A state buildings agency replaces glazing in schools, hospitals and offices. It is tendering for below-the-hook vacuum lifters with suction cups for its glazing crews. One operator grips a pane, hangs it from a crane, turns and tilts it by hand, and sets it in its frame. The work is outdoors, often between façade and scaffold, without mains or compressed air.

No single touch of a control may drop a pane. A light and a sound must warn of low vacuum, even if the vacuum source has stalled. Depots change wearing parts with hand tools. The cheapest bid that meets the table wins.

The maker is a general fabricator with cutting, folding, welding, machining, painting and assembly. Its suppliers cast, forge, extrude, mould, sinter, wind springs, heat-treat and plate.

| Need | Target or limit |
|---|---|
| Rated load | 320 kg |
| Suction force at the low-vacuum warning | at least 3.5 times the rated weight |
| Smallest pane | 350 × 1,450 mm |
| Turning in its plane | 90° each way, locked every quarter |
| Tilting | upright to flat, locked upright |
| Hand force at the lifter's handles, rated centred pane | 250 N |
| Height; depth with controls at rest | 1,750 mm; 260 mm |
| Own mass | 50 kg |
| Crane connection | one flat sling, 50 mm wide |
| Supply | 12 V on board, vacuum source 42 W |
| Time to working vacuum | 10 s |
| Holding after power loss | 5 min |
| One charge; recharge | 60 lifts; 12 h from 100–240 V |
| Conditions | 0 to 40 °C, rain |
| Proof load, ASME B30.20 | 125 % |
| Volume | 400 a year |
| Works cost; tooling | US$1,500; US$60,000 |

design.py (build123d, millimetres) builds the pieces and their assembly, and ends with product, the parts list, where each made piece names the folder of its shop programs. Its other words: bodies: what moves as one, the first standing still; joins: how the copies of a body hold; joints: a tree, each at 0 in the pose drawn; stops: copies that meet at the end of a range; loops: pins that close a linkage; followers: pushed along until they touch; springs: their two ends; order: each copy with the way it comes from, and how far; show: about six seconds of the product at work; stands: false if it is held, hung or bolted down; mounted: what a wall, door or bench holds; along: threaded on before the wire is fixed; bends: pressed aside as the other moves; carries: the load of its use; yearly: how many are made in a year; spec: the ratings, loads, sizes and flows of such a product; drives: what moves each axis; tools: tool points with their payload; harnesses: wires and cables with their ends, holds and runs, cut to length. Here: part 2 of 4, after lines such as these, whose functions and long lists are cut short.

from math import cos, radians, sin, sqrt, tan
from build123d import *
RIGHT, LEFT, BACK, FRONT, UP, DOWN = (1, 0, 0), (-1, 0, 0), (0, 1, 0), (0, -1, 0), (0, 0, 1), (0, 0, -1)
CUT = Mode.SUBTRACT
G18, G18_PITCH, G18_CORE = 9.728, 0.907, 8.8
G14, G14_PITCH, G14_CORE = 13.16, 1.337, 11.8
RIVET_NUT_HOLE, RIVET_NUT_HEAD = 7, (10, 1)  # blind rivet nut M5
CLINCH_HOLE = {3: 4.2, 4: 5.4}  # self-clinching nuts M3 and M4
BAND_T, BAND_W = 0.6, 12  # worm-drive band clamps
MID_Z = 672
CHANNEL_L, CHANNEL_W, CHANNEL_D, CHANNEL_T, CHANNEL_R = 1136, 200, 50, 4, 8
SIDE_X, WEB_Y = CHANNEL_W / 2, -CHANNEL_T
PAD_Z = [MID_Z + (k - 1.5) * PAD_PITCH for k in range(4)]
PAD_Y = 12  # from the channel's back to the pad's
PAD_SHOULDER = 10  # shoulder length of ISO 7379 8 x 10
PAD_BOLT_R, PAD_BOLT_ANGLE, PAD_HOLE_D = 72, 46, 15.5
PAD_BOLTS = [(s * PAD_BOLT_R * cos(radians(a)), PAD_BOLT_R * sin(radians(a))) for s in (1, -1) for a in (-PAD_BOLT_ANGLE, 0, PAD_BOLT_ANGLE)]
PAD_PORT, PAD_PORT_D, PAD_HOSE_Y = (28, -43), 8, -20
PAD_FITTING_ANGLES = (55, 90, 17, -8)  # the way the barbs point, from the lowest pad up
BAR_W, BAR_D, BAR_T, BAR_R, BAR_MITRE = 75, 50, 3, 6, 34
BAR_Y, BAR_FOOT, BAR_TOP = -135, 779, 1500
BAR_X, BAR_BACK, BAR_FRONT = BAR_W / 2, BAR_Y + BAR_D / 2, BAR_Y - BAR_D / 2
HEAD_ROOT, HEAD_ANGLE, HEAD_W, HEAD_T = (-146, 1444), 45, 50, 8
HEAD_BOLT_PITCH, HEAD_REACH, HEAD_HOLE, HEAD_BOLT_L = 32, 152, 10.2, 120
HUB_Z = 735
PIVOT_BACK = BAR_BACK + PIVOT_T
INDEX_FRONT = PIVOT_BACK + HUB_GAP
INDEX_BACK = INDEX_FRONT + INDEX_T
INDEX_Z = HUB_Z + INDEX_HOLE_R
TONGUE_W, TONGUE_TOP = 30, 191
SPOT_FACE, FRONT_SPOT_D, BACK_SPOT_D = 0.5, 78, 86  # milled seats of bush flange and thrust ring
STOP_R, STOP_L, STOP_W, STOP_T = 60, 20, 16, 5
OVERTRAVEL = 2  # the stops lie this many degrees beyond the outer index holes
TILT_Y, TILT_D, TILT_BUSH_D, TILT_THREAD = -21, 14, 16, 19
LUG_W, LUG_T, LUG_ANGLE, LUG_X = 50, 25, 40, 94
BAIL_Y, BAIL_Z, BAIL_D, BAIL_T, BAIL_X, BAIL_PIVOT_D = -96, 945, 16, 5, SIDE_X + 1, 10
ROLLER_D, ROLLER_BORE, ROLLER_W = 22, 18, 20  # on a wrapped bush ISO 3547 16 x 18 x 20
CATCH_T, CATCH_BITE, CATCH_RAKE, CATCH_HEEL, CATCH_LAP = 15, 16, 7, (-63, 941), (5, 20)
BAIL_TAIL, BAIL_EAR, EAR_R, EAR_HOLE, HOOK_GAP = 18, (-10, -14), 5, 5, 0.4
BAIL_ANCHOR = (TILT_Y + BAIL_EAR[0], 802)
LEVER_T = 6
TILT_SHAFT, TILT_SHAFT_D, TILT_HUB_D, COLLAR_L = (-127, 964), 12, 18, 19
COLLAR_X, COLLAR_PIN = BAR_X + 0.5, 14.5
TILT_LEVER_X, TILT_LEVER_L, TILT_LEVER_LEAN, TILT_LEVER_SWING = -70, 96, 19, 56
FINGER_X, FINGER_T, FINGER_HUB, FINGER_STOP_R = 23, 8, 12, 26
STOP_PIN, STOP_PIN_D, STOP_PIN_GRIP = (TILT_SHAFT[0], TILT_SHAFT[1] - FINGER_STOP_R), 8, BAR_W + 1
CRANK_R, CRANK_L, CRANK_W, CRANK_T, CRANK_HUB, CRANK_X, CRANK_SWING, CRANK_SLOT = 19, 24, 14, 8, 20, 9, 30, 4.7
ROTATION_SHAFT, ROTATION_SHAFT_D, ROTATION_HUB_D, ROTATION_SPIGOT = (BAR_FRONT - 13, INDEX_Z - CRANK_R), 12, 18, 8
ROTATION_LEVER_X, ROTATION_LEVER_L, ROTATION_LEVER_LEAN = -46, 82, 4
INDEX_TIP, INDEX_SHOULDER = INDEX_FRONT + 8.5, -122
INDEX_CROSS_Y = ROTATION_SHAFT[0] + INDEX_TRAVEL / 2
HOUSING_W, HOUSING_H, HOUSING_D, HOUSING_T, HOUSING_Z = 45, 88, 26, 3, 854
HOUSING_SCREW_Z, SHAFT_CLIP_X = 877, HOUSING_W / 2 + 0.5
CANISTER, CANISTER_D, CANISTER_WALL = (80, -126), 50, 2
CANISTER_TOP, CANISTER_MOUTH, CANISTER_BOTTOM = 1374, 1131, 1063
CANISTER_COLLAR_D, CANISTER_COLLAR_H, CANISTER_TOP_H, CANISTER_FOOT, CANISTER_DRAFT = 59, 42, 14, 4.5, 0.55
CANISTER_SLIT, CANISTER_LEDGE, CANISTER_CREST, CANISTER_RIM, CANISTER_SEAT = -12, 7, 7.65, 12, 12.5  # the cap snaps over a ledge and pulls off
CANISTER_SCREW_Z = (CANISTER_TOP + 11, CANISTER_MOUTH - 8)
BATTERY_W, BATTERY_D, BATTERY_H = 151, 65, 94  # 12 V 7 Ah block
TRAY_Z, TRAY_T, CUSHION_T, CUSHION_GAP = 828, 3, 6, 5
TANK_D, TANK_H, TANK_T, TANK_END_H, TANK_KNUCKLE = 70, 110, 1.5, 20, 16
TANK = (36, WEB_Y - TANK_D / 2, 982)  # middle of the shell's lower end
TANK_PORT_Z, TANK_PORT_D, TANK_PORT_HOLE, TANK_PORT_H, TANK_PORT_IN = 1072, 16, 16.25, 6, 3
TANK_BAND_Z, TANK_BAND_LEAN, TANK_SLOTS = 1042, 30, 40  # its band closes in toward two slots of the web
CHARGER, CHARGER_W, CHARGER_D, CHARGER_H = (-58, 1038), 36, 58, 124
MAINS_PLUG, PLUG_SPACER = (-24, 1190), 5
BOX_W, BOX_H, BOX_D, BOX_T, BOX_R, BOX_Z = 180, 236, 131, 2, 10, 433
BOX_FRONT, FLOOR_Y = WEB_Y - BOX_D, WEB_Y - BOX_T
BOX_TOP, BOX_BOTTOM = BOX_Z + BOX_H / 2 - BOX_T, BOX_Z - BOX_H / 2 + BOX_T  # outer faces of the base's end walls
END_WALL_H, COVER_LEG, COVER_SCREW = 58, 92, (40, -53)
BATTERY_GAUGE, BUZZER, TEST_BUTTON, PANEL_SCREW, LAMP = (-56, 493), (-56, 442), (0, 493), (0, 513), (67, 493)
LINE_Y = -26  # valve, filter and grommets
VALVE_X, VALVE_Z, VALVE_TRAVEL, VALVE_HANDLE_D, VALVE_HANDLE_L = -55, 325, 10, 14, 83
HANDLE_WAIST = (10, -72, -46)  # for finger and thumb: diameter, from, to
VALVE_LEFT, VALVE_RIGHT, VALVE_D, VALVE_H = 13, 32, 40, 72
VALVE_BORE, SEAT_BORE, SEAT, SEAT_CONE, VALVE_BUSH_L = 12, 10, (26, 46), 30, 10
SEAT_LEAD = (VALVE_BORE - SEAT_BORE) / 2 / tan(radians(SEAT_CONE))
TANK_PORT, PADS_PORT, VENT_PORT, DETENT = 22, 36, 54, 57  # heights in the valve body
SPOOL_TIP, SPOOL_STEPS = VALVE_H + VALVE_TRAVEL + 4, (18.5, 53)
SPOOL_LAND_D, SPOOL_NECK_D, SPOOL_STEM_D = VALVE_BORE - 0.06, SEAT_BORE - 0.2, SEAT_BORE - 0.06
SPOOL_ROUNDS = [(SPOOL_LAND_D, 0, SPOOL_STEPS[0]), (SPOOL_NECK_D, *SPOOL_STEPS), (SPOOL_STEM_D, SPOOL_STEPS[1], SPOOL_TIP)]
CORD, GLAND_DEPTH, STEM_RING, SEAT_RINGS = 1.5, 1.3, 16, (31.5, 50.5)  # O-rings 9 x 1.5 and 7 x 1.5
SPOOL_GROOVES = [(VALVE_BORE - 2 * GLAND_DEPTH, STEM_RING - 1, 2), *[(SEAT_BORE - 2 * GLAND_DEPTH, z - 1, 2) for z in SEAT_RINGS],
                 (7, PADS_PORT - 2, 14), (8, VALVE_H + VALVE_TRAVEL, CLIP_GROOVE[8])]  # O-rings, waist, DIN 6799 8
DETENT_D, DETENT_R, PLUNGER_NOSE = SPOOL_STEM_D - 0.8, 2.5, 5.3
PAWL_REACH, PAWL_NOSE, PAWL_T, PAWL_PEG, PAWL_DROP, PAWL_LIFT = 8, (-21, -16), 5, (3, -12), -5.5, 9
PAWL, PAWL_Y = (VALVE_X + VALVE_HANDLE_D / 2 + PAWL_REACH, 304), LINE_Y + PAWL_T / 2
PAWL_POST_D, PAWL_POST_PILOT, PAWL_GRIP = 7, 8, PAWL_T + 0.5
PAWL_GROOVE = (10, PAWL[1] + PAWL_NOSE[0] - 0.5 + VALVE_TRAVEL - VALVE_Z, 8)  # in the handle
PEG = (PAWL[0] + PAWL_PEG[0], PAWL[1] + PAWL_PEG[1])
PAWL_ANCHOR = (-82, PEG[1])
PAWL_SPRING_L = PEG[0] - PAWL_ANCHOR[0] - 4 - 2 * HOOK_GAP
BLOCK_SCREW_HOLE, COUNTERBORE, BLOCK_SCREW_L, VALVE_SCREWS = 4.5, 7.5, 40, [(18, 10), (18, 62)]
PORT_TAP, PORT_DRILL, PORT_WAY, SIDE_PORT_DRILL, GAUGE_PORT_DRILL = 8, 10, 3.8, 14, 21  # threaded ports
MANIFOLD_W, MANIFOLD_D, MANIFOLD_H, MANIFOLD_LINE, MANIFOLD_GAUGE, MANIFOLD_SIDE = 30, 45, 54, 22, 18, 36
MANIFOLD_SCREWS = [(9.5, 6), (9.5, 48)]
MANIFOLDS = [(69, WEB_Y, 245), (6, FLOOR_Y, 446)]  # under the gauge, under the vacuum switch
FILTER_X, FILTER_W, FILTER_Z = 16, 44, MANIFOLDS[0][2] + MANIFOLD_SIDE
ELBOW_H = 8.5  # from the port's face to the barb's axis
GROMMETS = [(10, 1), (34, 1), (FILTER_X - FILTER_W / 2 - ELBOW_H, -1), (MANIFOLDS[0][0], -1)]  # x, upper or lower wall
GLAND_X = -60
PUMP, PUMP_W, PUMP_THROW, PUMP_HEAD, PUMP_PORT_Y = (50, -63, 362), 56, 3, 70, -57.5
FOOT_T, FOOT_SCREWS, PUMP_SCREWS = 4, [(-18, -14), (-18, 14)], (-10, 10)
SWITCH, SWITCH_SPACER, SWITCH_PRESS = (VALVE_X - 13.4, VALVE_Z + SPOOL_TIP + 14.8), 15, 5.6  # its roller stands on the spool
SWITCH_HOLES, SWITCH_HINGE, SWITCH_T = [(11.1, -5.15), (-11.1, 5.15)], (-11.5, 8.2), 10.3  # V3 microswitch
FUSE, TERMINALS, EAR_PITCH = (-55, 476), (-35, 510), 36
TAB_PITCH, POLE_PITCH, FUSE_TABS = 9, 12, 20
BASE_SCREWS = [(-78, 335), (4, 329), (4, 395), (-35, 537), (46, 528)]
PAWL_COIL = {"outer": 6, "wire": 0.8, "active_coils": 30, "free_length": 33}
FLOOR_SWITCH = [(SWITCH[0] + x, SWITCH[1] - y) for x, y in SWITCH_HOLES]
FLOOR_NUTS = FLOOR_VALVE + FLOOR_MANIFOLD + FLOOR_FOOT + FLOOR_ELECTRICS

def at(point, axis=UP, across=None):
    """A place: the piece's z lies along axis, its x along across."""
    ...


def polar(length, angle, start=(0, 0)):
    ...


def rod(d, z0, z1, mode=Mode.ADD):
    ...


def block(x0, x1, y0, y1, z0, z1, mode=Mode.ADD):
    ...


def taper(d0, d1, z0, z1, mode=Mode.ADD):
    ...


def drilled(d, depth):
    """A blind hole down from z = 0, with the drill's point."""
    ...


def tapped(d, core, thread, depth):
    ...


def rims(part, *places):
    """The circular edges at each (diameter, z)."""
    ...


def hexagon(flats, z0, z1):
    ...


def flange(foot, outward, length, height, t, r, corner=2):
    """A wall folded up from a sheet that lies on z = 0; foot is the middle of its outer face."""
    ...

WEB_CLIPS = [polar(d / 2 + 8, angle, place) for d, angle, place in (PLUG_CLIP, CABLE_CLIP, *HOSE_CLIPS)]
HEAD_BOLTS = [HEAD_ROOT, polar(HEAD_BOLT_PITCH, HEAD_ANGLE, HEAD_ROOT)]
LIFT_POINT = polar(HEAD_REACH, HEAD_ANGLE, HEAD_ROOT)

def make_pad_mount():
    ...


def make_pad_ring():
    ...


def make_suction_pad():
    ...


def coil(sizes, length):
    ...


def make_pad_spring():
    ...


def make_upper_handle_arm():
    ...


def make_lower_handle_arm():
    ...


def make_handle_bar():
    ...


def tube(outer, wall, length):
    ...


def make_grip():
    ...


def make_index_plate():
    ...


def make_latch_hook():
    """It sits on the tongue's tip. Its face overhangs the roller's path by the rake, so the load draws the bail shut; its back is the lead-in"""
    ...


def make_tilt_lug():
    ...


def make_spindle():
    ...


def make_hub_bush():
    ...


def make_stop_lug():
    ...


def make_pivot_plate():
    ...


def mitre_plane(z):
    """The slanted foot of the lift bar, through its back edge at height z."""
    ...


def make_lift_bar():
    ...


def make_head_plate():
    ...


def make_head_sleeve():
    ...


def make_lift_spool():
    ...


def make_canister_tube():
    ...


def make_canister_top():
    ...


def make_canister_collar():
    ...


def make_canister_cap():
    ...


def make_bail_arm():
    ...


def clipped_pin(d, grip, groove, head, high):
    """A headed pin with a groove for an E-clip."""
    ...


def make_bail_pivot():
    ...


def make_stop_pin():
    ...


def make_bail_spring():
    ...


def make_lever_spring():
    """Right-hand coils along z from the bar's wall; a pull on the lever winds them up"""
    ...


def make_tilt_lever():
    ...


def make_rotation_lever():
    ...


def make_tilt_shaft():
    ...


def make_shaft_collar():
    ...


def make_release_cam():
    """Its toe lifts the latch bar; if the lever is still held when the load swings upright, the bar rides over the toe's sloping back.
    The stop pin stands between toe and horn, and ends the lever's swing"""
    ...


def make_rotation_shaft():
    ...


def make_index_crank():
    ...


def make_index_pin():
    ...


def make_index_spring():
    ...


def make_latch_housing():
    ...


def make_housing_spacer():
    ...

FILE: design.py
def make_battery_cushion():
    with BuildPart() as cushion:  # soft EPDM sponge, ASTM D1056 2A1, drawn free; the battery squeezes it to the gap
        with BuildSketch():
            RectangleRounded(30, 40, 5)
        extrude(amount=CUSHION_T)
    return cushion.part


def make_tank_shell():
    with BuildPart() as shell:
        add(tube(TANK_D, TANK_T, TANK_H))
        with Locations(at((0, 0, TANK_PORT_Z - TANK[2]), RIGHT)):
            rod(TANK_PORT_HOLE, 0, TANK_D, CUT)
    return shell.part


def make_tank_end():
    with BuildPart() as end:
        rod(TANK_D, 0, TANK_END_H)
        fillet(rims(end, (TANK_D, 0)), TANK_KNUCKLE)
        offset(amount=-TANK_T, openings=end.faces().sort_by(Axis.Z)[-1])
    return end.part


def make_tank_port():
    with BuildPart() as port:
        rod(TANK_PORT_D, -TANK_PORT_IN, TANK_PORT_H)
        chamfer(rims(port, (TANK_PORT_D, TANK_PORT_H)), 0.5)
        rod(G18, -TANK_PORT_IN, TANK_PORT_H, CUT)
    return port.part


def make_enclosure_base():
    t, height = BOX_T, BOX_TOP - BOX_BOTTOM
    with BuildPart() as base:
        with BuildSketch():
            Rectangle(BOX_W - 4 * t, height - 4 * t)
            with GridLocations(BOX_W - 4 * t - 4, 0, 2, 1):
                Rectangle(4, height)
            with Locations((0, -BOX_Z)):
                with Locations((0, PAD_Z[1])), Locations([p for p in PAD_BOLTS if p[1] < 1]):
                    Circle(PAD_HOLE_D / 2 + 0.5, mode=CUT)
                with Locations((PAD_PORT[0], PAD_Z[1] + PAD_PORT[1])):  # the box lifts off over the pad's tee
                    SlotOverall(50, 10, rotation=90, mode=CUT)
                    RectangleRounded(14, 14, 1.5, mode=CUT)
                for d, places in ((4.8, BASE_SCREWS), (CLINCH_HOLE[4], FLOOR_NUTS), (CLINCH_HOLE[3], FLOOR_SWITCH)):
                    with Locations(places):
                        Circle(d / 2, mode=CUT)
        extrude(amount=t)
        for side in (RIGHT, LEFT):
            add(flange((side[0] * BOX_W / 2, 0), side, height, BOX_D - t, t, t, BOX_R - t))
        for end in (BACK, FRONT):
            add(flange((0, end[1] * height / 2), end, BOX_W - 4 * t - 12, END_WALL_H, t, t))
        holes = [(16, x, LINE_Y, end) for x, end in GROMMETS] + [(12.2, GLAND_X, LINE_Y, 1), (VALVE_HANDLE_D + 2, VALVE_X, LINE_Y, -1)]
        holes += [(CLINCH_HOLE[4], s * COVER_SCREW[0], COVER_SCREW[1], end) for s in (-1, 1) for end in (-1, 1)]
        for d, x, y, end in holes:
            with Locations(at((x, end * height / 2, WEB_Y - y), (0, end, 0))):
                rod(d, -t, 0, CUT)
    return base.part


def make_enclosure_cover():
    with BuildPart() as cover:
        with BuildSketch():
            Rectangle(BOX_W, BOX_H - 2 * BOX_R)
            for d, (x, z) in ((52.4, BATTERY_GAUGE), (29.4, BUZZER), (12.2, TEST_BUTTON), (4.5, PANEL_SCREW), (22.3, LAMP)):
                with Locations((x, BOX_Z - z)):
                    Circle(d / 2, mode=CUT)
        extrude(amount=BOX_T)
        for end in (BACK, FRONT):
            add(flange((0, end[1] * BOX_H / 2), end, BOX_W, COVER_LEG, BOX_T, BOX_R - BOX_T))
        with Locations([at((s * COVER_SCREW[0], 0, COVER_SCREW[1] - BOX_FRONT), BACK) for s in (-1, 1)]):
            rod(5, -BOX_H, BOX_H, CUT)
    return cover.part


def make_pump_foot():
    with BuildPart() as foot:
        with BuildSketch() as outline:
            with Locations((-2 * FOOT_T, 0)):
                Rectangle(20, 44, align=(Align.MAX, Align.CENTER))
            fillet(outline.vertices().group_by(Axis.X)[0], 4)
            with Locations(FOOT_SCREWS):
                Circle(2.4, mode=CUT)
        extrude(amount=FOOT_T)
        add(flange((0, 0), RIGHT, 44, FLOOR_Y - PUMP[1] + 20, FOOT_T, FOOT_T, 8))
        with Locations([at((0, 0, FLOOR_Y - PUMP[1] + y), RIGHT) for y in PUMP_SCREWS]):
            rod(5.5, -FOOT_T, 0, CUT)
    return foot.part


# ---------------------------------------------------------------- control valve and manifolds

def make_valve_body():
    """Tank and vent open into the wide ends of the bore, the pads into the narrow seat between them; no O-ring runs over a port."""
    with BuildPart() as body:
        block(-VALVE_LEFT, VALVE_RIGHT, -VALVE_D / 2, VALVE_D / 2, 0, VALVE_H)
        with BuildSketch(Plane.XZ):
            wide, seat = VALVE_BORE / 2, SEAT_BORE / 2
            Polygon((0, 0), (wide, 0), (wide, SEAT[0] - SEAT_LEAD), (seat, SEAT[0]), (seat, SEAT[1]), (wide, SEAT[1] + SEAT_LEAD),
                    (wide, VALVE_H), (0, VALVE_H), align=None)
        revolve(axis=Axis.Z, mode=CUT)
        chamfer(rims(body, (VALVE_BORE, 0), (VALVE_BORE, VALVE_H)), 0.8)  # leads O-ring and bush in
        for point, way in (((0, -VALVE_D / 2, TANK_PORT), FRONT), ((VALVE_RIGHT, 0, PADS_PORT), RIGHT), ((VALVE_RIGHT, 0, VENT_PORT), RIGHT)):
            with Locations(at(point, way)):
                tapped(G18, G18_CORE, PORT_TAP, PORT_DRILL)
                drilled(PORT_WAY, Vector(point).dot(Vector(way)))
        with Locations(at((0, 0, DETENT), FRONT)):
            rod(6, 0, VALVE_D, CUT)
        with Locations([at((x, -VALVE_D / 2, z), FRONT) for x, z in VALVE_SCREWS]):
            CounterBoreHole(BLOCK_SCREW_HOLE / 2, COUNTERBORE / 2, VALVE_D - FLOOR_Y - BLOCK_SCREW_L)
    return body.part


def make_valve_spool():
    """Spool and handle in one: pushed in, the lower seat ring shuts the tank and the pads are vented; pulled out, the upper one shuts the vent."""
    waist, low, high = HANDLE_WAIST
    flank = (VALVE_HANDLE_D - waist) / 2
    with BuildPart() as spool:
        with BuildSketch(Plane.XZ):
            Rectangle(VALVE_HANDLE_D / 2, VALVE_HANDLE_L, align=(Align.MIN, Align.MAX))
            for d, z0, z1 in SPOOL_ROUNDS:
                with Locations((0, z0)):
                    Rectangle(d / 2, z1 - z0, align=Align.MIN)
            for d, z, width in SPOOL_GROOVES + [PAWL_GROOVE]:
                with Locations((d / 2, z)):
                    Rectangle(5, width, align=Align.MIN, mode=CUT)
            with Locations([(DETENT_D / 2 + DETENT_R, z) for z in (DETENT, DETENT + VALVE_TRAVEL)]):
                Circle(DETENT_R, mode=CUT)
            Polygon((waist / 2 + flank, low), (waist / 2 + flank, high), (waist / 2, high - flank), (waist / 2, low + flank), align=None, mode=CUT)
        revolve(axis=Axis.Z)
        fillet(rims(spool, (waist, low + flank), (waist, high - flank)), 3)
        chamfer(rims(spool, (SPOOL_STEM_D, SPOOL_TIP)), 0.6)
        chamfer(rims(spool, (VALVE_HANDLE_D, -VALVE_HANDLE_L)), 1.5)
    return spool.part


def make_valve_pawl():
    """Its nose drops into the pulled handle's groove, and a push on the handle draws it deeper; its heel ends the thumb's stroke."""
    low, high = PAWL_NOSE
    with BuildPart() as pawl:
        with BuildSketch() as outline:
            Polygon((8, 2), (0, 10), (-6.5, 10), (-5, high), (-PAWL_REACH, high), (-PAWL_REACH, low), (-3, low), (-3, -27), (8, -27), align=None)
            fillet([v for v in outline.vertices() if v.X > -1 or v.Y < low - 1], 3)
            Circle(PAWL_POST_D / 2 + 0.05, mode=CUT)
            with Locations(PAWL_PEG):
                Circle(2, mode=CUT)
        extrude(amount=PAWL_T)
    return pawl.part


def make_pawl_post():
    foot = PAWL_Y - WEB_Y
    with BuildPart() as post:
        add(clipped_pin(PAWL_POST_D, PAWL_GRIP, 6, 12, -foot))
        rod(PAWL_POST_PILOT, foot - CHANNEL_T + 1, foot)
    return post.part


def make_pawl_spring():
    return coil(PAWL_COIL, PAWL_SPRING_L)


def make_manifold():
    with BuildPart() as manifold:
        block(-MANIFOLD_W / 2, MANIFOLD_W / 2, -MANIFOLD_D, 0, 0, MANIFOLD_H)
        with Locations((0, -MANIFOLD_LINE, 0)):
            rod(G18_CORE, 0, MANIFOLD_H, CUT)
            rod(G18, 0, PORT_TAP, CUT)
            rod(G18, MANIFOLD_H - PORT_TAP, MANIFOLD_H, CUT)
        with Locations(at((-MANIFOLD_W / 2, -MANIFOLD_LINE, MANIFOLD_SIDE), LEFT)):
            tapped(G18, G18_CORE, PORT_TAP, SIDE_PORT_DRILL)
        with Locations(at((0, -MANIFOLD_D, MANIFOLD_GAUGE), FRONT)):
            tapped(G14, G14_CORE, 13, GAUGE_PORT_DRILL)
        with Locations([at((x, -MANIFOLD_D, z), FRONT) for x, z in MANIFOLD_SCREWS]):
            CounterBoreHole(BLOCK_SCREW_HOLE / 2, COUNTERBORE / 2, MANIFOLD_D - WEB_Y - BLOCK_SCREW_L)
    return manifold.part


# ---------------------------------------------------------------- standard parts

FLATS = {4: 7, 10: 16, 12: 18}


def shank(d, length):
    rod(d, 0.6 - length, 0)
    taper(d - 1.2, d, -length, 0.6 - length)


def make_cap_screw(d, length):  # ISO 4762
    with BuildPart() as screw:
        rod({3: 5.5, 4: 7, 5: 8.5}[d], 0, d)
        chamfer(screw.edges().sort_by(Axis.Z)[-1], d / 12)
        shank(d, length)
        add(hexagon({3: 2.5, 4: 3, 5: 4}[d], 0.45 * d, d), mode=CUT)
    return screw.part


def make_button_screw(d, length):  # ISO 7380
    head, high, key = {4: (7.6, 2.2, 2.5), 5: (9.5, 2.75, 3), 6: (10.5, 3.3, 4)}[d]
    with BuildPart() as screw:
        with BuildSketch(Plane.XZ):
            with BuildLine():
                Polyline((0.2 * head, high), (0, high), (0, 0), (head / 2, 0), (head / 2, 0.15 * high))
                RadiusArc((head / 2, 0.15 * high), (0.2 * head, high), -0.55 * head)
            make_face()
        revolve(axis=Axis.Z)
        shank(d, length)
        add(hexagon(key, 0.4 * high, high), mode=CUT)
    return screw.part


def make_countersunk_screw(d, length):  # ISO 10642
    with BuildPart() as screw:
        shank(d, length)
        taper(d, 2.24 * d, -0.62 * d, 0)
        add(hexagon({6: 4, 8: 5}[d], -0.44 * d, 0), mode=CUT)
    return screw.part


def make_hex_bolt(d, length):  # ISO 4014
    high = {10: 6.4, 12: 7.5}[d]
    with BuildPart() as bolt:
        add(hexagon(FLATS[d], 0, high))
        taper(FLATS[d] + 2.5 * high, FLATS[d] - 0.2, 0, high, Mode.INTERSECT)
        shank(d, length)
    return bolt.part


def make_lock_nut(d):  # ISO 7040
    body, high = {4: (3.2, 5), 10: (8.4, 11.4), 12: (10.8, 14.4)}[d]
    with BuildPart() as nut:
        add(hexagon(FLATS[d], 0, body))
        taper(0.94 * FLATS[d], 0.8 * FLATS[d], body, high)
        rod(d, 0, high, CUT)
    return nut.part


def make_washer(d):  # ISO 7089
    bore, outer, t = {4: (4.3, 9, 0.8), 10: (10.5, 20, 2), 12: (13, 24, 2.5), 14: (15, 28, 2.5)}[d]
    return tube(outer, (outer - bore) / 2, t)


def make_e_clip(groove):  # DIN 6799
    outer, t = {6: (12, 0.7), 8: (16, 1)}[groove]
    with BuildPart() as clip:
        rod(outer, 0, t)
        rod(groove, 0, t, CUT)
        block(0, outer, -0.42 * groove, 0.42 * groove, 0, t, CUT)
    return clip.part


EXTERNAL_CIRCLIP_T = 1  # ring thickness
EXTERNAL_CIRCLIP_LUG = 3.7  # height of the lugs, across the ring
EXTERNAL_CIRCLIP_B = 2.2  # ring's width opposite the gap
EXTERNAL_CIRCLIP_HOLE = 1.7  # plier holes
EXTERNAL_CIRCLIP_WIDE = 3.4  # width of a lug, along the ring
EXTERNAL_CIRCLIP_GROOVE = 15.2  # groove diameter
EXTERNAL_CIRCLIP_GAP = 3.3  # gap between the lugs, fitted


def make_external_circlip_ring():
    inner = EXTERNAL_CIRCLIP_GROOVE / 2  # it sits on the groove's floor
    across = EXTERNAL_CIRCLIP_GAP / 2 + EXTERNAL_CIRCLIP_WIDE / 2  # from the middle to a plier hole
    with BuildPart() as ring:
        with BuildSketch() as flat:
            with Locations((0, 0.2 * EXTERNAL_CIRCLIP_B)):
                Circle(inner + 0.8 * EXTERNAL_CIRCLIP_B)  # off centre: the ring thins towards its lugs
            with Locations((-across, -0.6 * inner), (across, -0.6 * inner)):
                Rectangle(EXTERNAL_CIRCLIP_WIDE, inner + EXTERNAL_CIRCLIP_LUG, align=(Align.CENTER, Align.MAX))
            Circle(inner + EXTERNAL_CIRCLIP_LUG, mode=Mode.INTERSECT)
            Circle(inner, mode=Mode.SUBTRACT)
            Rectangle(EXTERNAL_CIRCLIP_GAP, inner + 2 * EXTERNAL_CIRCLIP_LUG, align=(Align.CENTER, Align.MAX), mode=Mode.SUBTRACT)
            fillet(flat.vertices(), 0.15 * EXTERNAL_CIRCLIP_B)
            down = sqrt((inner + EXTERNAL_CIRCLIP_LUG - EXTERNAL_CIRCLIP_HOLE) ** 2 - across**2)
            with Locations((-across, -down), (across, -down)):
                Circle(EXTERNAL_CIRCLIP_HOLE / 2, mode=Mode.SUBTRACT)  # for the pliers
        extrude(amount=EXTERNAL_CIRCLIP_T)
    return ring.part


def make_grease_nipple():  # DIN 71412 A M6
    with BuildPart() as nipple:
        shank(6, 5.5)
        add(hexagon(7, 0, 3))
        rod(4.8, 3, 6)
        taper(4.8, 6.5, 6, 7.5)
        taper(6.5, 4, 7.5, 10.5)
        rod(2, -5.5, 9.5, CUT)
    return nipple.part


def make_spring_pin(d, length):  # ISO 8752; free, it is 0.5 over its hole
    with BuildPart() as pin:
        rod(d + 0.04, -length, 0)
        chamfer(pin.edges().filter_by(GeomType.CIRCLE), d / 10)
        rod(0.6 * d, -length, 0, CUT)
        block(-0.2, 0.2, -d, 0, -length, 0, CUT)
    return pin.part


def make_shoulder_screw():  # ISO 7379 8 x 10, M6
    with BuildPart() as screw:
        rod(13, PAD_SHOULDER, PAD_SHOULDER + 5.5)
        chamfer(screw.edges().sort_by(Axis.Z)[-1], 0.5)
        rod(8, 0, PAD_SHOULDER)
        rod(4.6, -2.6, 0)
        with Locations((0, 0, -2.6)):
            shank(6, 8.4)
        add(hexagon(4, PAD_SHOULDER + 2.2, PAD_SHOULDER + 5.5), mode=CUT)
    return screw.part


def make_clinch_nut(d):
    outer, high = {3: (6.3, 1.5), 4: (7.9, 2)}[d]
    with BuildPart() as nut:
        rod(outer, 0, high)
        rod(CLINCH_HOLE[d], -0.9, 0)
        rod(d, -0.9, high, CUT)
    return nut.part


def make_rivet_nut():  # drawn before its neck is folded
    head, high = RIVET_NUT_HEAD
    with BuildPart() as nut:
        rod(head, 0, high)
        rod(6.9, -12, 0)
        chamfer(rims(nut, (6.9, -12)), 0.4)
        rod(5, -12, 0, CUT)
        rod(5.6, -6.5, high, CUT)
    return nut.part


def make_tilt_bush():
    with BuildPart() as bush:
        rod(TILT_BUSH_D, -11, 0)
        chamfer(rims(bush, (TILT_BUSH_D, -11)), 0.4)
        rod(22, 0, 1)
        rod(TILT_D, -11, 1, CUT)
    return bush.part


def make_o_ring(outer):
    with BuildPart() as ring:
        Torus((outer - CORD) / 2, CORD / 2)
    return ring.part


def make_knob():  # DIN 319 C25
    with BuildPart() as knob:
        with Locations((0, 0, 10)):
            Sphere(12.5)
        split(bisect_by=Plane.XY)
        rod(6, 0, 12, CUT)
    return knob.part


BALL_PLUNGER_D = 6  # thread, M
BALL_PLUNGER_L = 15  # body length, without the nose
BALL_PLUNGER_NOSE = 3.5  # ball diameter
BALL_PLUNGER_S = 1  # stroke; the nose stands out as far
BALL_PLUNGER_SLOT = 0  # screwdriver slot's width; 0 with a hexagon socket
BALL_PLUNGER_HEX = 3  # hexagon socket across flats; 0 with a slot
BALL_PLUNGER_DEEP = 2.4  # depth of the slot or socket


def make_ball_plunger_body():
    r = BALL_PLUNGER_NOSE / 2
    lip = 0.12 * r
    mouth = sqrt(r * r - max(0, r - BALL_PLUNGER_S - lip) ** 2) + 0.02
    with BuildPart() as body:
        with Locations((0, 0, -BALL_PLUNGER_L / 2)):
            Cylinder(BALL_PLUNGER_D / 2, BALL_PLUNGER_L)
        chamfer(body.edges().filter_by(GeomType.CIRCLE), 0.08 * BALL_PLUNGER_D)
        with Locations((0, 0, -lip / 2)):
            Cylinder(mouth, lip, mode=Mode.SUBTRACT)  # rolled in, keeps the ball
        with Locations((0, 0, -lip - 0.3 * BALL_PLUNGER_L)):
            Cylinder(r + 0.05, 0.6 * BALL_PLUNGER_L, mode=Mode.SUBTRACT)  # room for the spring
        if BALL_PLUNGER_SLOT:
            with Locations((0, 0, BALL_PLUNGER_DEEP / 2 - BALL_PLUNGER_L)):
                Box(2 * BALL_PLUNGER_D, BALL_PLUNGER_SLOT, BALL_PLUNGER_DEEP, mode=Mode.SUBTRACT)
        else:
            with BuildSketch(Plane.XY.offset(-BALL_PLUNGER_L)):
                RegularPolygon(BALL_PLUNGER_HEX / 2, 6, major_radius=False)
            extrude(amount=BALL_PLUNGER_DEEP, mode=Mode.SUBTRACT)
    return body.part


def make_ball_plunger_ball():
    with BuildPart() as ball:
        with Locations((0, 0, BALL_PLUNGER_S - BALL_PLUNGER_NOSE / 2)):
            Sphere(BALL_PLUNGER_NOSE / 2)
    return ball.part


def make_extension_screw():  # DIN 316 M8 x 16
    with BuildPart() as screw:
        rod(16, 0, 10)
        for side in (1, -1):
            block(side * 6, side * 19.5, -1.8, 1.8, 4, 20)
        fillet(screw.edges().filter_by(Axis.Y).group_by(Axis.Z)[-1], 4)
        shank(8, 16)
    return screw.part


def make_top_plug():
    with BuildPart() as plug:
        for inset, depth, mode in ((0.5, 3, Mode.ADD), (BAR_T, -13, Mode.ADD), (BAR_T + 2, -13, CUT)):
            with BuildSketch():
                RectangleRounded(BAR_W - 2 * inset, BAR_D - 2 * inset, BAR_R - inset)
            extrude(amount=depth, mode=mode)
        fillet(plug.edges().group_by(Axis.Z)[-1], 1.5)
    return plug.part


def make_mitre_plug():
    with BuildPart() as plug:
        for inset, low, high, mode in ((0.5, -2.5, 0, Mode.ADD), (BAR_T, 0, 10, Mode.ADD), (BAR_T + 2, 0, 11, CUT)):
            with BuildPart(mode=mode):
                with BuildSketch(Plane.XY.offset(-5)):
                    RectangleRounded(BAR_W - 2 * inset, BAR_D - 2 * inset, BAR_R - inset)
                extrude(amount=60)
                split(bisect_by=mitre_plane(low))
                split(bisect_by=mitre_plane(high), keep=Keep.BOTTOM)
    return plug.part


def make_grommet():
    with BuildPart() as grommet:
        rod(21, 0, 2)
        rod(21, -BOX_T - 2, -BOX_T)
        fillet(grommet.edges().filter_by(GeomType.CIRCLE), 0.8)
        rod(16, -BOX_T, 0)
        rod(12, -BOX_T - 2, 2, CUT)
    return grommet.part


def make_gland():
    with BuildPart() as gland:
        rod(12, -8, 5.5)
        add(hexagon(15, 0, 3.5))
        rod(16.7, 5.5, 16)
        taper(16.7, 12, 16, 22)
        rod(7, -8, 22, CUT)
    return gland.part


def make_thin_nut(d, flats, high):
    with BuildPart() as nut:
        add(hexagon(flats, 0, high))
        rod(d, 0, high, CUT)
    return nut.part


def make_p_clip(d):
    screw = d / 2 + 8
    with BuildPart() as clip:
        block(0, screw + 5, -5, 5, 0, 2.4)
        fillet(clip.edges().filter_by(Axis.Z).group_by(Axis.X)[-1], 4)
        with Locations(at((0, 0, d / 2 + 1.2), BACK)):
            rod(d + 2.4, -5, 5)
            rod(d, -5, 5, CUT)
        with Locations((screw, 0)):
            rod(4.4, 0, 3, CUT)
    return clip.part


# ---------------------------------------------------------------- bought vacuum units

def barb(z):
    """A tail for hose of 6.3 bore, from z upward."""
    rod(6.3, z, z + 4)
    for k in range(3):
        taper(7, 5.8, z + 4 + 4 * k, z + 8 + 4 * k)


def make_hose_barb():
    with BuildPart() as fitting:
        add(hexagon(14, 0, 5))
        shank(G18, 7)
        barb(5)
        rod(4, -7, 21, CUT)
    return fitting.part


def make_hose_elbow():
    with BuildPart() as fitting:
        block(-5.5, 5.5, -5.5, 5.5, 2, 14)
        chamfer(fitting.edges().filter_by(Axis.Z), 1)
        with Locations((0, 0, 2)):
            shank(G18, 8)
        with Locations(at((0, 0, ELBOW_H), RIGHT)):
            barb(5.5)
            rod(4, 0, 22, CUT)
        rod(5, -6, ELBOW_H + 2.5, CUT)
    return fitting.part


def make_breather():
    with BuildPart() as breather:
        shank(G18, 6)
        add(hexagon(13, 0, 4))
        taper(11, 9, 4, 8)  # sintered bronze
        rod(6, -6, 6, CUT)
        with PolarLocations(1.9, 6):
            rod(1.6, 6, 8, CUT)  # its pores
    return breather.part


def make_nipple():
    half = (MANIFOLDS[0][0] - MANIFOLD_W / 2 - FILTER_X - FILTER_W / 2) / 2
    with BuildPart() as nipple:
        add(hexagon(14, -half, half))
        rod(G18, -half - 7, half + 7)
        rod(5, -half - 7, half + 7, CUT)
    return nipple.part


def pad_fitting(ways):
    stem = PAD_Y - PAD_HOSE_Y + 16
    with BuildPart() as fitting:
        Box(11, 11, 11)
        chamfer(fitting.edges().filter_by(Axis.Z), 1)
        rod(10, 16 - stem, 0)
        rod(PAD_PORT_D + 1, 12 - stem, 0)
        for k in range(3):
            taper(PAD_PORT_D, 10, 4 * k - stem, 4 * k + 4 - stem)
        with Locations([at((0, 0, 0), way) for way in ways]):
            barb(5.5)
            rod(4, -1, 22, CUT)
        rod(1.2, -stem, 0, CUT)
    return fitting.part


def make_pad_elbow():
    return pad_fitting([RIGHT])


def make_pad_tee():
    return pad_fitting([RIGHT, LEFT])


def make_pad_screen():
    with BuildPart() as screen:
        with BuildSketch():
            Circle(8)
            with GridLocations(2.4, 2.4, 4, 4):
                Rectangle(1.6, 1.6, mode=CUT)  # wire mesh
        extrude(amount=1)
    return screen.part


def make_check_valve():
    with BuildPart() as valve:
        add(hexagon(14, 0, 24))
        shank(G18, 7)
        rod(G18, 16, 24, CUT)
        rod(4, -7, 16, CUT)
    return valve.part


def make_filter_head():
    with BuildPart() as head:
        rod(38, -16, 16)
        fillet(rims(head, (38, 16)), 4)
        block(-FILTER_W / 2, FILTER_W / 2, -9, 9, -9, 9)
        with Locations([at((way[0] * FILTER_W / 2, 0, 0), way) for way in (LEFT, RIGHT)]):
            rod(G18, -9, 0, CUT)
            rod(5, -13, 0, CUT)
        with Locations(at((0, 0, 0), LEFT)):
            rod(5, 0, 10, CUT)
        rod(6, -16, 3, CUT)
        with Locations((10.5, 0)):
            rod(4, -16, 0, CUT)
        rod(30, -16, -10, CUT)
    return head.part


def make_filter_bowl():
    with BuildPart() as bowl:
        rod(30, -62, -10)
        fillet(rims(bowl, (30, -62)), 8)
        rod(26, -59, -10, CUT)
        fillet(rims(bowl, (26, -59)), 7)
    return bowl.part


def make_filter_element():
    with BuildPart() as element:
        rod(15, -36, -10)
        rod(22, -38, -36)
        rod(9, -34, -10, CUT)
    return element.part


def make_filter_drain():
    with BuildPart() as drain:
        rod(11, -69, -62)
        rod(8, -84, -69)
        rod(17, -92, -84)
        fillet(rims(drain, (17, -92), (17, -84)), 2)
    return drain.part


def make_gauge_case():
    with BuildPart() as case:
        rod(49, 8, 30)
        rod(54, 29, 35.5)
        fillet(rims(case, (49, 8), (54, 35.5)), 2)
        rod(46, 30.5, 35.5, CUT)
        rod(1.5, 27.6, 30.5, CUT)
        block(-7, 7, -7, 7, 0, 8)
        shank(G14, 11)
        rod(2.5, -11, 0, CUT)
    return case.part


def dial(z, ticks, start, sweep):
    with BuildPart() as face:
        rod(46, z, z + 0.6)
        rod(3, z, z + 0.6, CUT)
        with PolarLocations(18.5, ticks, start, sweep, endpoint=True):
            block(-2, 2, -0.35, 0.35, z + 0.3, z + 0.6, CUT)
    return face.part


def pointer(z, angle):
    with BuildPart() as hand:
        with BuildSketch(Plane((0, 0, z), (*polar(1, angle), 0), UP)):
            Circle(2.5)
            Polygon((-6, -1.2), (18, -0.3), (18, 0.3), (-6, 1.2), align=None)
        extrude(amount=0.6)
        rod(1.5, z - 4, z)
    return hand.part


def make_gauge_window():
    with BuildPart() as window:
        rod(46, -1.5, -0.3)
    return window.part


def make_gauge_dial():
    return dial(30.5, 11, -45, 270)


def make_gauge_pointer():
    return pointer(31.6, -45)


def tabs(places, z):
    """Blade terminals 6.3 x 0.8, standing on z."""
    with Locations(places):
        block(-0.4, 0.4, -3.15, 3.15, z, z + 8)


def make_vacuum_switch_body():
    with BuildPart() as body:
        shank(G14, 11)
        add(hexagon(17, 0, 8))
        rod(27, 8, 38)
        block(-20, 20, -9, 9, 38, 40)
        block(-20, 20, 7.5, 9, 40, 46)
        add(hexagon(6.35, 40, 46))  # adjusting screw
        rod(3, -11, 8, CUT)
    return body.part


def make_vacuum_switch_contacts():
    with BuildPart() as contacts:
        block(-24.5, 24.5, -8.5, 9, 46, 64)
        fillet(contacts.edges().filter_by(Axis.Y), 2)
        with Locations(at((-24.5, 0, 55), LEFT, UP)):
            tabs([(-6.5, 0), (0, 0), (6.5, 0)], 0)
    return contacts.part


def pump_deck(z0, z1):
    """The pump head's outline, a disc with four ears, between two heights over the motor's axis."""
    with BuildPart() as deck:
        with BuildSketch(Plane.XZ.offset(z0)):
            Circle(PUMP_HEAD / 2 - 1)
            for angle in (45, 135):
                SlotCenterToCenter(76, 13, rotation=angle)
            with PolarLocations(38, 4, 45):
                Circle(2, mode=CUT)
        extrude(amount=z1 - z0)
    return deck.part


def make_pump_crankcase():
    half = PUMP_W / 2
    with BuildPart() as case:
        block(-half, half, -33, half, -half, half)
        fillet(case.edges().filter_by(Axis.Z).group_by(Axis.Y)[-1], 10)
        add(pump_deck(33, 44))
        block(-22, 22, -30, 23, -half + 4, half - 4, CUT)
        rod(10, 0, half, CUT)
        with Locations(at((0, 0, 0), FRONT)):
            rod(50, 30, 44, CUT)
            rod(54, 36, 44, CUT)
            rod(62, 42, 44, CUT)
        with Locations([at((-half, y, 0), LEFT) for y in PUMP_SCREWS]):
            rod(5, -6, 0, CUT)
    return case.part


def make_pump_motor():
    with BuildPart() as motor:
        rod(54, PUMP_W / 2, 108)
        fillet(rims(motor, (54, 108)), 4)
        rod(38, 38, 98, CUT)
        rod(8.05, PUMP_W / 2, 105, CUT)
    return motor.part


def make_pump_rotor():
    with BuildPart() as rotor:
        rod(8, 4, 104.8)
        rod(37, 42, 86)
        rod(16, 38.2, 97.8)  # commutator and thrust collars
        with Locations((PUMP_THROW, 0)):
            rod(12, -5, 4.2)
            rod(16, 4.2, 10)
    return rotor.part


def make_pump_bearing():
    with BuildPart() as bearing:
        with Locations((PUMP_THROW, 0)):
            rod(28, -4, 4)
            rod(12.05, -4, 4, CUT)
    return bearing.part


def make_pump_rod():
    with BuildPart() as link:
        block(-4, 5, -39, 0, -4, 4)
        with Locations((PUMP_THROW, 0)):
            rod(35, -4, 4)
            rod(28, -4, 4, CUT)
        with Locations(at((0, 0, 0), FRONT)):
            rod(38, 39, 42)
            rod(5, 42, 44)
            rod(12, 44, 44.8)  # head of the diaphragm's screw
    return link.part


def make_pump_diaphragm():
    with BuildPart() as diaphragm:
        with Locations(at((0, 0, 0), FRONT)):
            rod(62, 42, 44)
            rod(5, 42, 44, CUT)
    return diaphragm.part


def make_pump_valve_plate():
    with BuildPart() as plate:
        add(pump_deck(44, 51))
        with Locations(at((0, 0, 0), FRONT)):
            taper(54, 40, 44, 48.6, CUT)
            with GridLocations(22, 0, 2, 1):
                rod(5, 44, 51, CUT)
    return plate.part


def make_pump_head():
    with BuildPart() as head:
        add(pump_deck(51, 62))
        block(-PUMP_HEAD / 2, PUMP_HEAD / 2, -64, -51, -9, 9)
        with Locations(at((0, 0, 0), FRONT)), GridLocations(22, 0, 2, 1):
            rod(16, 51, 60.5, CUT)
        with Locations([at((way[0] * PUMP_HEAD / 2, PUMP_PORT_Y, 0), way) for way in (LEFT, RIGHT)]):
            rod(G18, -9, 0, CUT)
            rod(5, -22, 0, CUT)
    return head.part


# ---------------------------------------------------------------- bought electrics

def make_battery():
    with BuildPart() as battery:
        block(-BATTERY_W / 2, BATTERY_W / 2, 0, BATTERY_D, 0, BATTERY_H)
        fillet(battery.edges(), 3)
        with Locations((60, BATTERY_D / 2, BATTERY_H)), GridLocations(0, 40, 1, 2):
            block(0, 4, -3.15, 3.15, 0, 5)
            block(-8, 0, -3.15, 3.15, 4.2, 5)
    return battery.part


def make_charger():
    with BuildPart() as charger:
        block(-CHARGER_W / 2, CHARGER_W / 2, -CHARGER_D, 0, -CHARGER_H / 2, CHARGER_H / 2)
        fillet(charger.edges(), 4)
        with Locations((0, -CHARGER_D / 2, 0)):
            rod(10, -CHARGER_H / 2 - 3, CHARGER_H / 2 + 12)
    return charger.part


def make_charger_band():
    with BuildPart() as band:
        with BuildSketch():
            with Locations((0, (CHANNEL_T - CHARGER_D) / 2)):
                RectangleRounded(CHARGER_W + 2 * BAND_T, CHARGER_D + CHANNEL_T + 2 * BAND_T, 1.5 + BAND_T)
                RectangleRounded(CHARGER_W, CHARGER_D + CHANNEL_T, 1.5, mode=CUT)
        extrude(amount=BAND_W / 2, both=True)
    return band.part


def make_tank_band():
    with BuildPart() as band:
        for r, mode in ((TANK_D / 2 + BAND_T, Mode.ADD), (TANK_D / 2, CUT)):
            x, y = polar(r, TANK_BAND_LEAN)
            back = x - (r + CHANNEL_T - y) * tan(radians(TANK_BAND_LEAN))
            with BuildSketch():
                with BuildLine():
                    ThreePointArc((-x, y), (0, -r), (x, y))
                    Polyline((x, y), (back, r + CHANNEL_T), (-back, r + CHANNEL_T), (-x, y))
                make_face()
            extrude(amount=BAND_W / 2, both=True, mode=mode)
    return band.part


def make_band_worm():
    with BuildPart() as worm:
        block(-8, 8, -7, 7, BAND_T, BAND_T + 2)
        with Locations(at((0, 0, BAND_T + 5), RIGHT)):
            rod(9, -8, 8)
            add(hexagon(7, -14, -8))
    return worm.part


def make_mains_plug():  # NEMA 1-15
    with BuildPart() as plug:
        block(-11, 11, -6, 6, 8, 30)
        fillet(plug.edges().filter_by(Axis.Y), 4)
        rod(10, -8, 8)
        with GridLocations(12.7, 0, 2, 1):
            block(-0.75, 0.75, -3.2, 3.2, 30, 46)
    return plug.part


def make_switch_body():  # V3 size, lever toward +y
    with BuildPart() as body:
        block(-13.9, 13.9, -7.95, 7.95, 0, SWITCH_T)
        fillet(body.edges().filter_by(Axis.Z), 1)
        with Locations(SWITCH_HOLES):
            rod(3.1, 0, SWITCH_T, CUT)
        with Locations(SWITCH_HINGE):
            for z in (0, SWITCH_T - 2.4):
                block(-1.5, 1.5, -1.05, 0.95, z, z + 2.4)
            rod(1.6, 1, SWITCH_T - 1, CUT)
        block(-7, 7, -4, 4, SWITCH_T - 0.25, SWITCH_T, CUT)
        with Locations((0, 0, SWITCH_T / 2)):
            with Locations(at((6.3, 7.95, 0), BACK)):
                rod(4, -6, 0, CUT)
            with Locations(at((-9, -7.95, 0), FRONT), at((13.9, 4.5, 0), RIGHT), at((13.9, -1.5, 0), RIGHT)):  # common, normally closed, normally open
                block(-0.25, 0.25, -2.4, 2.4, 0, 8)
                with Locations(at((0, 0, 5), RIGHT)):
                    rod(1.6, -1, 1, CUT)
    return body.part


def make_switch_lever():
    with BuildPart() as arm:
        with Locations(Location((*SWITCH_HINGE, SWITCH_T / 2), (0, 0, 6.89))):
            rod(1.4, -4.05, 4.05)
            block(0, 25, 0.4, 0.9, -2.2, 2.2)
            for z in (-2.2, 1.7):
                block(23.5, 26.5, 0.4, 3.8, z, z + 0.5)
            with Locations((25, 3.6)):
                rod(4.8, -1.6, 1.6)
                rod(1.6, -2.5, 2.5)
        with Locations(at((6.3, 10.85, SWITCH_T / 2), FRONT)):
            rod(3, 0, 4)
    return arm.part


def eared_block(length, width, high, blades=()):
    with BuildPart() as unit:
        with BuildSketch():
            SlotCenterToCenter(EAR_PITCH, 9)
            with GridLocations(EAR_PITCH, 0, 2, 1):
                Circle(2.25, mode=CUT)
        extrude(amount=2)
        block(-length / 2, length / 2, -width / 2, width / 2, 0, high)
        if blades:
            tabs(blades, high)
    return unit.part


def make_breaker():
    return eared_block(26, 18, 17, [(-5, 0), (5, 0)])


def make_terminal_block():
    return eared_block(3 * TAB_PITCH, 3 * POLE_PITCH, 8, [(x * TAB_PITCH, y * POLE_PITCH) for x in (-1, 0, 1) for y in (-1, 0, 1)])


def make_fuse():  # ISO 8820-3 type F, standing in its holder
    with BuildPart() as fuse:
        block(-5.45, 5.45, -1.9, 1.9, 10, 18.8)
        with GridLocations(8.1, 0, 2, 1):
            block(-1.4, 1.4, -0.4, 0.4, 2.5, 10)
    return fuse.part


def make_fuse_holder():
    with BuildPart() as holder:
        add(eared_block(26, 12, 13, [(s * FUSE_TABS / 2, 0) for s in (-1, 1)]))
        block(-5.6, 5.6, -2, 2, 10, 13, CUT)
        with GridLocations(8.1, 0, 2, 1):
            block(-1.4, 1.4, -0.38, 0.38, 2, 10, CUT)
    return holder.part


def make_meter_body():
    with BuildPart() as meter:
        rod(57, 0, 6)
        fillet(rims(meter, (57, 6)), 3)
        rod(52, -26, 0)
        rod(46, 2, 6, CUT)
        rod(1.5, -0.9, 2, CUT)
        tabs([(-6, 0), (6, 0)], -34)
    return meter.part


def make_meter_dial():
    return dial(2, 5, 40, 100)


def make_meter_pointer():
    return pointer(3.1, 140)


def make_buzzer():
    with BuildPart() as buzzer:
        rod(37, 0, 8)
        fillet(rims(buzzer, (37, 8)), 2)
        rod(29, -24, 0)
        rod(26, 7, 8, CUT)
        with PolarLocations(7, 6):
            rod(2.5, 4, 7, CUT)
        tabs([(-6, 0), (6, 0)], -32)
    return buzzer.part


def make_lamp_body():
    with BuildPart() as lamp:
        rod(29, 0, 3)
        rod(22, -27, 0)
        rod(20, -34, -27)
        rod(18, -13, 3, CUT)
        rod(9.2, -26, -13, CUT)
        tabs([(-5, 0), (5, 0)], -42)
    return lamp.part


def make_lamp_lens():
    with BuildPart() as lens:
        rod(27, 3, 12)
        fillet(rims(lens, (27, 12)), 5)
        rod(18, -2, 3)
        rod(15, -2, 10, CUT)
    return lens.part


def make_lamp_bulb():  # BA9s
    with BuildPart() as bulb:
        rod(9.2, -26, -12)
        rod(10, -12, 2)
        fillet(rims(bulb, (10, 2)), 4.5)
    return bulb.part


def make_test_button():
    with BuildPart() as button:
        rod(14, 0, 1.5)
        rod(9, 1.5, 5)
        chamfer(rims(button, (14, 1.5), (9, 5)), 0.6)
        rod(12, -12, 0)
        rod(10, -18, -12)
        with GridLocations(5, 0, 2, 1):
            block(-0.25, 0.25, -1.4, 1.4, -23, -18)
    return button.part


def make_ring_nut(d):
    with BuildPart() as nut:
        rod(d + 7, 0, 5)
        rod(d, 0, 5, CUT)
        with PolarLocations(d / 2 + 4.2, 12):
            rod(3, 0, 5, CUT)
    return nut.part


# ---------------------------------------------------------------- places

SIDES = (RIGHT, LEFT)


def both(x, point, across=None):
    """A place on each side of the lifter, looking outward."""
    return [at((side[0] * x, *point), side, across) for side in SIDES]


def facing(y, places):
    """Places at (x, z) that look at the operator."""
    return [at((x, y, z), FRONT) for x, z in places]


def in_side_view(angle):
    return (0, *polar(1, angle))


def in_front_view(angle):
    return cos(radians(angle)), 0, sin(radians(angle))


def on_web(clip, spacer=0):
    _, angle, (x, z) = clip
    return at((x, WEB_Y - spacer, z), FRONT, in_front_view(angle))


PADS = facing(PAD_Y, [(0, z) for z in PAD_Z])
PAD_FITTINGS = [at((PAD_PORT[0], PAD_HOSE_Y, z + PAD_PORT[1]), FRONT, in_front_view(a)) for z, a in zip(PAD_Z, PAD_FITTING_ANGLES)]
VALVE = Pos(VALVE_X, LINE_Y, VALVE_Z)
FILTER = Pos(FILTER_X, LINE_Y, FILTER_Z)
GAUGE_BLOCK, SWITCH_BLOCK = (Pos(m) for m in MANIFOLDS)
GAUGE, VACUUM_SWITCH = (m * at((0, -MANIFOLD_D, MANIFOLD_GAUGE), FRONT) for m in (GAUGE_BLOCK, SWITCH_BLOCK))
CHECK_VALVE = Pos(PUMP) * at((-PUMP_HEAD / 2, PUMP_PORT_Y, 0), LEFT)
PUMP_HOSE_ANGLE = 52
BARBS = [GAUGE_BLOCK * at((0, -MANIFOLD_LINE, 0), DOWN), GAUGE_BLOCK * Pos(0, -MANIFOLD_LINE, MANIFOLD_H), SWITCH_BLOCK * Pos(0, -MANIFOLD_LINE, MANIFOLD_H)]

ELBOWS = [
    FILTER * at((-FILTER_W / 2, 0, 0), LEFT, UP),
    VALVE * at((VALVE_RIGHT, 0, PADS_PORT), RIGHT, DOWN),
    VALVE * at((0, -VALVE_D / 2, TANK_PORT), FRONT, UP),
    SWITCH_BLOCK * at((0, -MANIFOLD_LINE, 0), DOWN, (*polar(1, 204), 0)),
    SWITCH_BLOCK * at((-MANIFOLD_W / 2, -MANIFOLD_LINE, MANIFOLD_SIDE), LEFT, in_side_view(180 + PUMP_HOSE_ANGLE)),
    at((CHECK_VALVE * Pos(0, 0, 24)).position, LEFT, in_side_view(PUMP_HOSE_ANGLE)),
    at((TANK[0] + TANK_D / 2 + TANK_PORT_H, TANK[1], TANK_PORT_Z), RIGHT, DOWN),
]
CRANK_WAY = in_side_view(90 - CRANK_SWING / 2)
TILT_KNOB = polar(TILT_LEVER_L, 90 + TILT_LEVER_LEAN, TILT_SHAFT)
ROTATION_KNOB = polar(ROTATION_LEVER_L, 90 + ROTATION_LEVER_LEAN, ROTATION_SHAFT)
KNOBS = [(TILT_LEVER_X, *TILT_KNOB), (ROTATION_LEVER_X, *ROTATION_KNOB)]
BAIL_SPRING_X, BAIL_SPRING_Z = SIDE_X + 4.5, BAIL_ANCHOR[1] + HOOK_GAP + 2.5
LEVER_SPRING = at((BAR_X, *TILT_SHAFT), RIGHT)
ROLLER = at((-ROLLER_W / 2, BAIL_Y, BAIL_Z), RIGHT)
FIXED_STOPS = [at((0, PIVOT_BACK, HUB_Z), BACK) * Rot(0, 0, s * OVERTRAVEL) * Pos(s * STOP_R, STOP_W) for s in (1, -1)]
COVER_SCREWS = [at((s * COVER_SCREW[0], COVER_SCREW[1], z), way) for z, way in ((BOX_TOP, UP), (BOX_BOTTOM, DOWN)) for s in (-1, 1)]
METER, SOUNDER, BUTTON, LIGHT = facing(BOX_FRONT, [BATTERY_GAUGE, BUZZER, TEST_BUTTON, LAMP])
BEHIND_PANEL = Pos(0, 0, -BOX_T) * Rot(180, 0, 0)
PANEL_CLIP = at((PANEL_SCREW[0], BOX_FRONT + BOX_T, PANEL_SCREW[1] + 11), BACK, DOWN)
DETENT_BALL = VALVE * at((0, -DETENT_D / 2 - BALL_PLUNGER_S, DETENT), BACK)
POWER_SWITCH = at((SWITCH[0], FLOOR_Y - SWITCH_SPACER - SWITCH_T, SWITCH[1]), BACK)
PAWL_PIVOT, PAWL_SPRING = at((PAWL[0], PAWL_Y, PAWL[1]), FRONT), (PAWL_ANCHOR[0] + 2 + HOOK_GAP, -13, PEG[1])
FUSE_HOLDER, PLUG = at((FUSE[0], FLOOR_Y, FUSE[1]), FRONT), (MAINS_PLUG[0], WEB_Y - PLUG_SPACER - 6.2, MAINS_PLUG[1])
CLIP_SCREWS = facing(WEB_Y - PLUG_SPACER - 2.4, WEB_CLIPS[:1]) + facing(WEB_Y - 2.4, WEB_CLIPS[1:])
RIVET_NUTS = [*[at((BAR_X, CANISTER[1], z), RIGHT) for z in CANISTER_SCREW_Z], at((0, BAR_FRONT, HOUSING_SCREW_Z), FRONT)]

if __name__ == "__main__":
    pad_mount, pad, pad_ring, pad_spring, pad_screen = make_pad_mount(), make_suction_pad(), make_pad_ring(), make_pad_spring(), make_pad_screen()
    shoulder_screw, pad_elbow, pad_tee, hose_barb, hose_elbow = make_shoulder_screw(), make_pad_elbow(), make_pad_tee(), make_hose_barb(), make_hose_elbow()
    upper_arm, lower_arm, handle_bar, grip = make_upper_handle_arm(), make_lower_handle_arm(), make_handle_bar(), make_grip()
    tilt_lug, stop_lug, head_plate, head_sleeve = make_tilt_lug(), make_stop_lug(), make_head_plate(), make_head_sleeve()
    bail_arm, bail_pivot, bail_spring, tank_end, manifold = make_bail_arm(), make_bail_pivot(), make_bail_spring(), make_tank_end(), make_manifold()
    short_screw, screw_m4, nut_m12, e_clip = make_button_screw(4, 6), make_button_screw(4, 8), make_lock_nut(12), make_e_clip(8)
    long_screw, cushion, crank, clinch_nut = make_cap_screw(4, BLOCK_SCREW_L), make_battery_cushion(), make_index_crank(), make_clinch_nut(4)
    assembly = Compound(children=[
        Pos(0, BAR_Y, BAR_FOOT) * make_lift_bar(),  # Lift bar-1
        at((0, PIVOT_BACK, HUB_Z), FRONT) * make_pivot_plate(),  # Pivot plate-1
        *[p * stop_lug for p in FIXED_STOPS],  # Stop lug
        at((0, BAR_BACK + SPOT_FACE, HUB_Z), FRONT) * make_hub_bush(),  # Hub bush-1
        Pos(0, BAR_Y, BAR_TOP) * make_top_plug(),  # Top plug-1
        Pos(0, BAR_Y, BAR_FOOT) * make_mitre_plug(),  # Mitre plug-1
        *[p * head_plate for p in both(BAR_X, HEAD_ROOT, in_side_view(HEAD_ANGLE))],  # Head plate
        *[at((0, *p), RIGHT) * head_sleeve for p in HEAD_BOLTS],  # Head sleeve
        *[at((BAR_X + HEAD_T + 2, *p), RIGHT) * make_hex_bolt(10, HEAD_BOLT_L) for p in HEAD_BOLTS],  # Head bolt
        *[p * make_washer(10) for bolt in HEAD_BOLTS for p in both(BAR_X + HEAD_T, bolt)],  # Head washer
        *[at((-BAR_X - HEAD_T - 2, *p), LEFT) * make_lock_nut(10) for p in HEAD_BOLTS],  # Head nut
        at((0, *LIFT_POINT), RIGHT) * make_lift_spool(),  # Lift spool-1
        at((BAR_X + HEAD_T, *LIFT_POINT), RIGHT) * make_hex_bolt(12, HEAD_BOLT_L),  # Spool bolt-1
        at((-BAR_X - HEAD_T, *LIFT_POINT), LEFT) * make_washer(12),  # Spool washer-1
        at((-BAR_X - HEAD_T - 2.5, *LIFT_POINT), LEFT) * nut_m12,  # Spool nut-1
        Pos(*CANISTER, CANISTER_MOUTH + CANISTER_SEAT) * make_canister_tube(),  # Canister tube-1
        Pos(*CANISTER, CANISTER_TOP) * make_canister_top(),  # Canister top-1
        Pos(*CANISTER, CANISTER_MOUTH) * make_canister_collar(),  # Canister collar-1
        Pos(*CANISTER, CANISTER_MOUTH) * make_canister_cap(),  # Canister cap-1
        *[at((BAR_X + CANISTER_FOOT, CANISTER[1], z), RIGHT) * make_button_screw(5, 16) for z in CANISTER_SCREW_Z],  # Canister screw
        *[p * make_rivet_nut() for p in RIVET_NUTS],  # Rivet nut

        at((0, *TILT_SHAFT), RIGHT) * make_tilt_shaft(),  # Tilt shaft-1
        at((TILT_LEVER_X, *TILT_SHAFT), LEFT, in_side_view(90 + TILT_LEVER_LEAN)) * make_tilt_lever(),  # Tilt lever-1
        at((FINGER_X - FINGER_T / 2, *TILT_SHAFT), RIGHT) * make_release_cam(),  # Release cam-1
        at((FINGER_X, TILT_SHAFT[0] + FINGER_HUB, TILT_SHAFT[1]), BACK) * make_spring_pin(4, 24),  # Cam pin-1
        at((COLLAR_X, *TILT_SHAFT), RIGHT) * make_shaft_collar(),  # Shaft collar-1
        at((COLLAR_X + COLLAR_PIN, TILT_SHAFT[0] - TILT_HUB_D / 2, TILT_SHAFT[1]), FRONT) * make_spring_pin(4, 24),  # Collar pin-1
        at((STOP_PIN_GRIP / 2, *STOP_PIN), LEFT) * make_stop_pin(),  # Stop pin-1
        at((-STOP_PIN_GRIP / 2, *STOP_PIN), LEFT) * make_e_clip(6),  # Stop clip-1
        LEVER_SPRING * make_lever_spring(),  # Lever spring-1
        at((0, *ROTATION_SHAFT), RIGHT, CRANK_WAY) * make_rotation_shaft(),  # Rotation shaft-1
        at((ROTATION_LEVER_X, *ROTATION_SHAFT), LEFT, in_side_view(90 + ROTATION_LEVER_LEAN)) * make_rotation_lever(),  # Rotation lever-1
        *[at((s * CRANK_X - CRANK_T / 2, *ROTATION_SHAFT), RIGHT, CRANK_WAY) * crank for s in (-1, 1)],  # Index crank
        *[at((s * CRANK_X, *ROTATION_SHAFT), CRANK_WAY) * Pos(0, 0, CRANK_HUB / 2) * make_spring_pin(4, CRANK_HUB) for s in (-1, 1)],  # Crank pin
        at((SHAFT_CLIP_X, *ROTATION_SHAFT), RIGHT) * e_clip,  # Shaft clip-1
        *[at(p, LEFT) * Pos(0, 0, LEVER_T) * make_knob() for p in KNOBS],  # Knob
        *[at(p, RIGHT) * make_button_screw(6, 16) for p in KNOBS],  # Knob screw
        at((0, INDEX_TIP, INDEX_Z), FRONT) * make_index_pin(),  # Index pin-1
        at((12, INDEX_CROSS_Y, INDEX_Z), RIGHT) * make_spring_pin(4, 24),  # Cross pin-1
        at((0, INDEX_SHOULDER, INDEX_Z), FRONT) * make_index_spring(),  # Index spring-1
        at((0, BAR_FRONT - HOUSING_D - HOUSING_T, HOUSING_Z), BACK, LEFT) * make_latch_housing(),  # Latch housing-1
        at((0, BAR_FRONT - HOUSING_D, HOUSING_SCREW_Z), BACK) * make_housing_spacer(),  # Housing spacer-1
        at((0, BAR_FRONT - HOUSING_D - HOUSING_T, HOUSING_SCREW_Z), FRONT) * make_button_screw(5, 40),  # Housing screw-1

        at((0, INDEX_BACK, HUB_Z), FRONT) * make_index_plate(),  # Index plate-1
        at((-CATCH_T / 2, INDEX_FRONT, HUB_Z + TONGUE_TOP), RIGHT) * make_latch_hook(),  # Latch hook-1
        at((0, INDEX_FRONT, HUB_Z + STOP_R), FRONT, UP) * stop_lug,  # Stop lug-3
        *[at((x, TILT_Y, MID_Z), RIGHT, in_side_view(180 - LUG_ANGLE)) * tilt_lug for x in (LUG_X - LUG_W, -LUG_X)],  # Tilt lug
        *[p * make_tilt_bush() for p in both(LUG_X, (TILT_Y, MID_Z))],  # Tilt bush
        at((0, INDEX_FRONT, HUB_Z), FRONT) * make_spindle(),  # Spindle-1
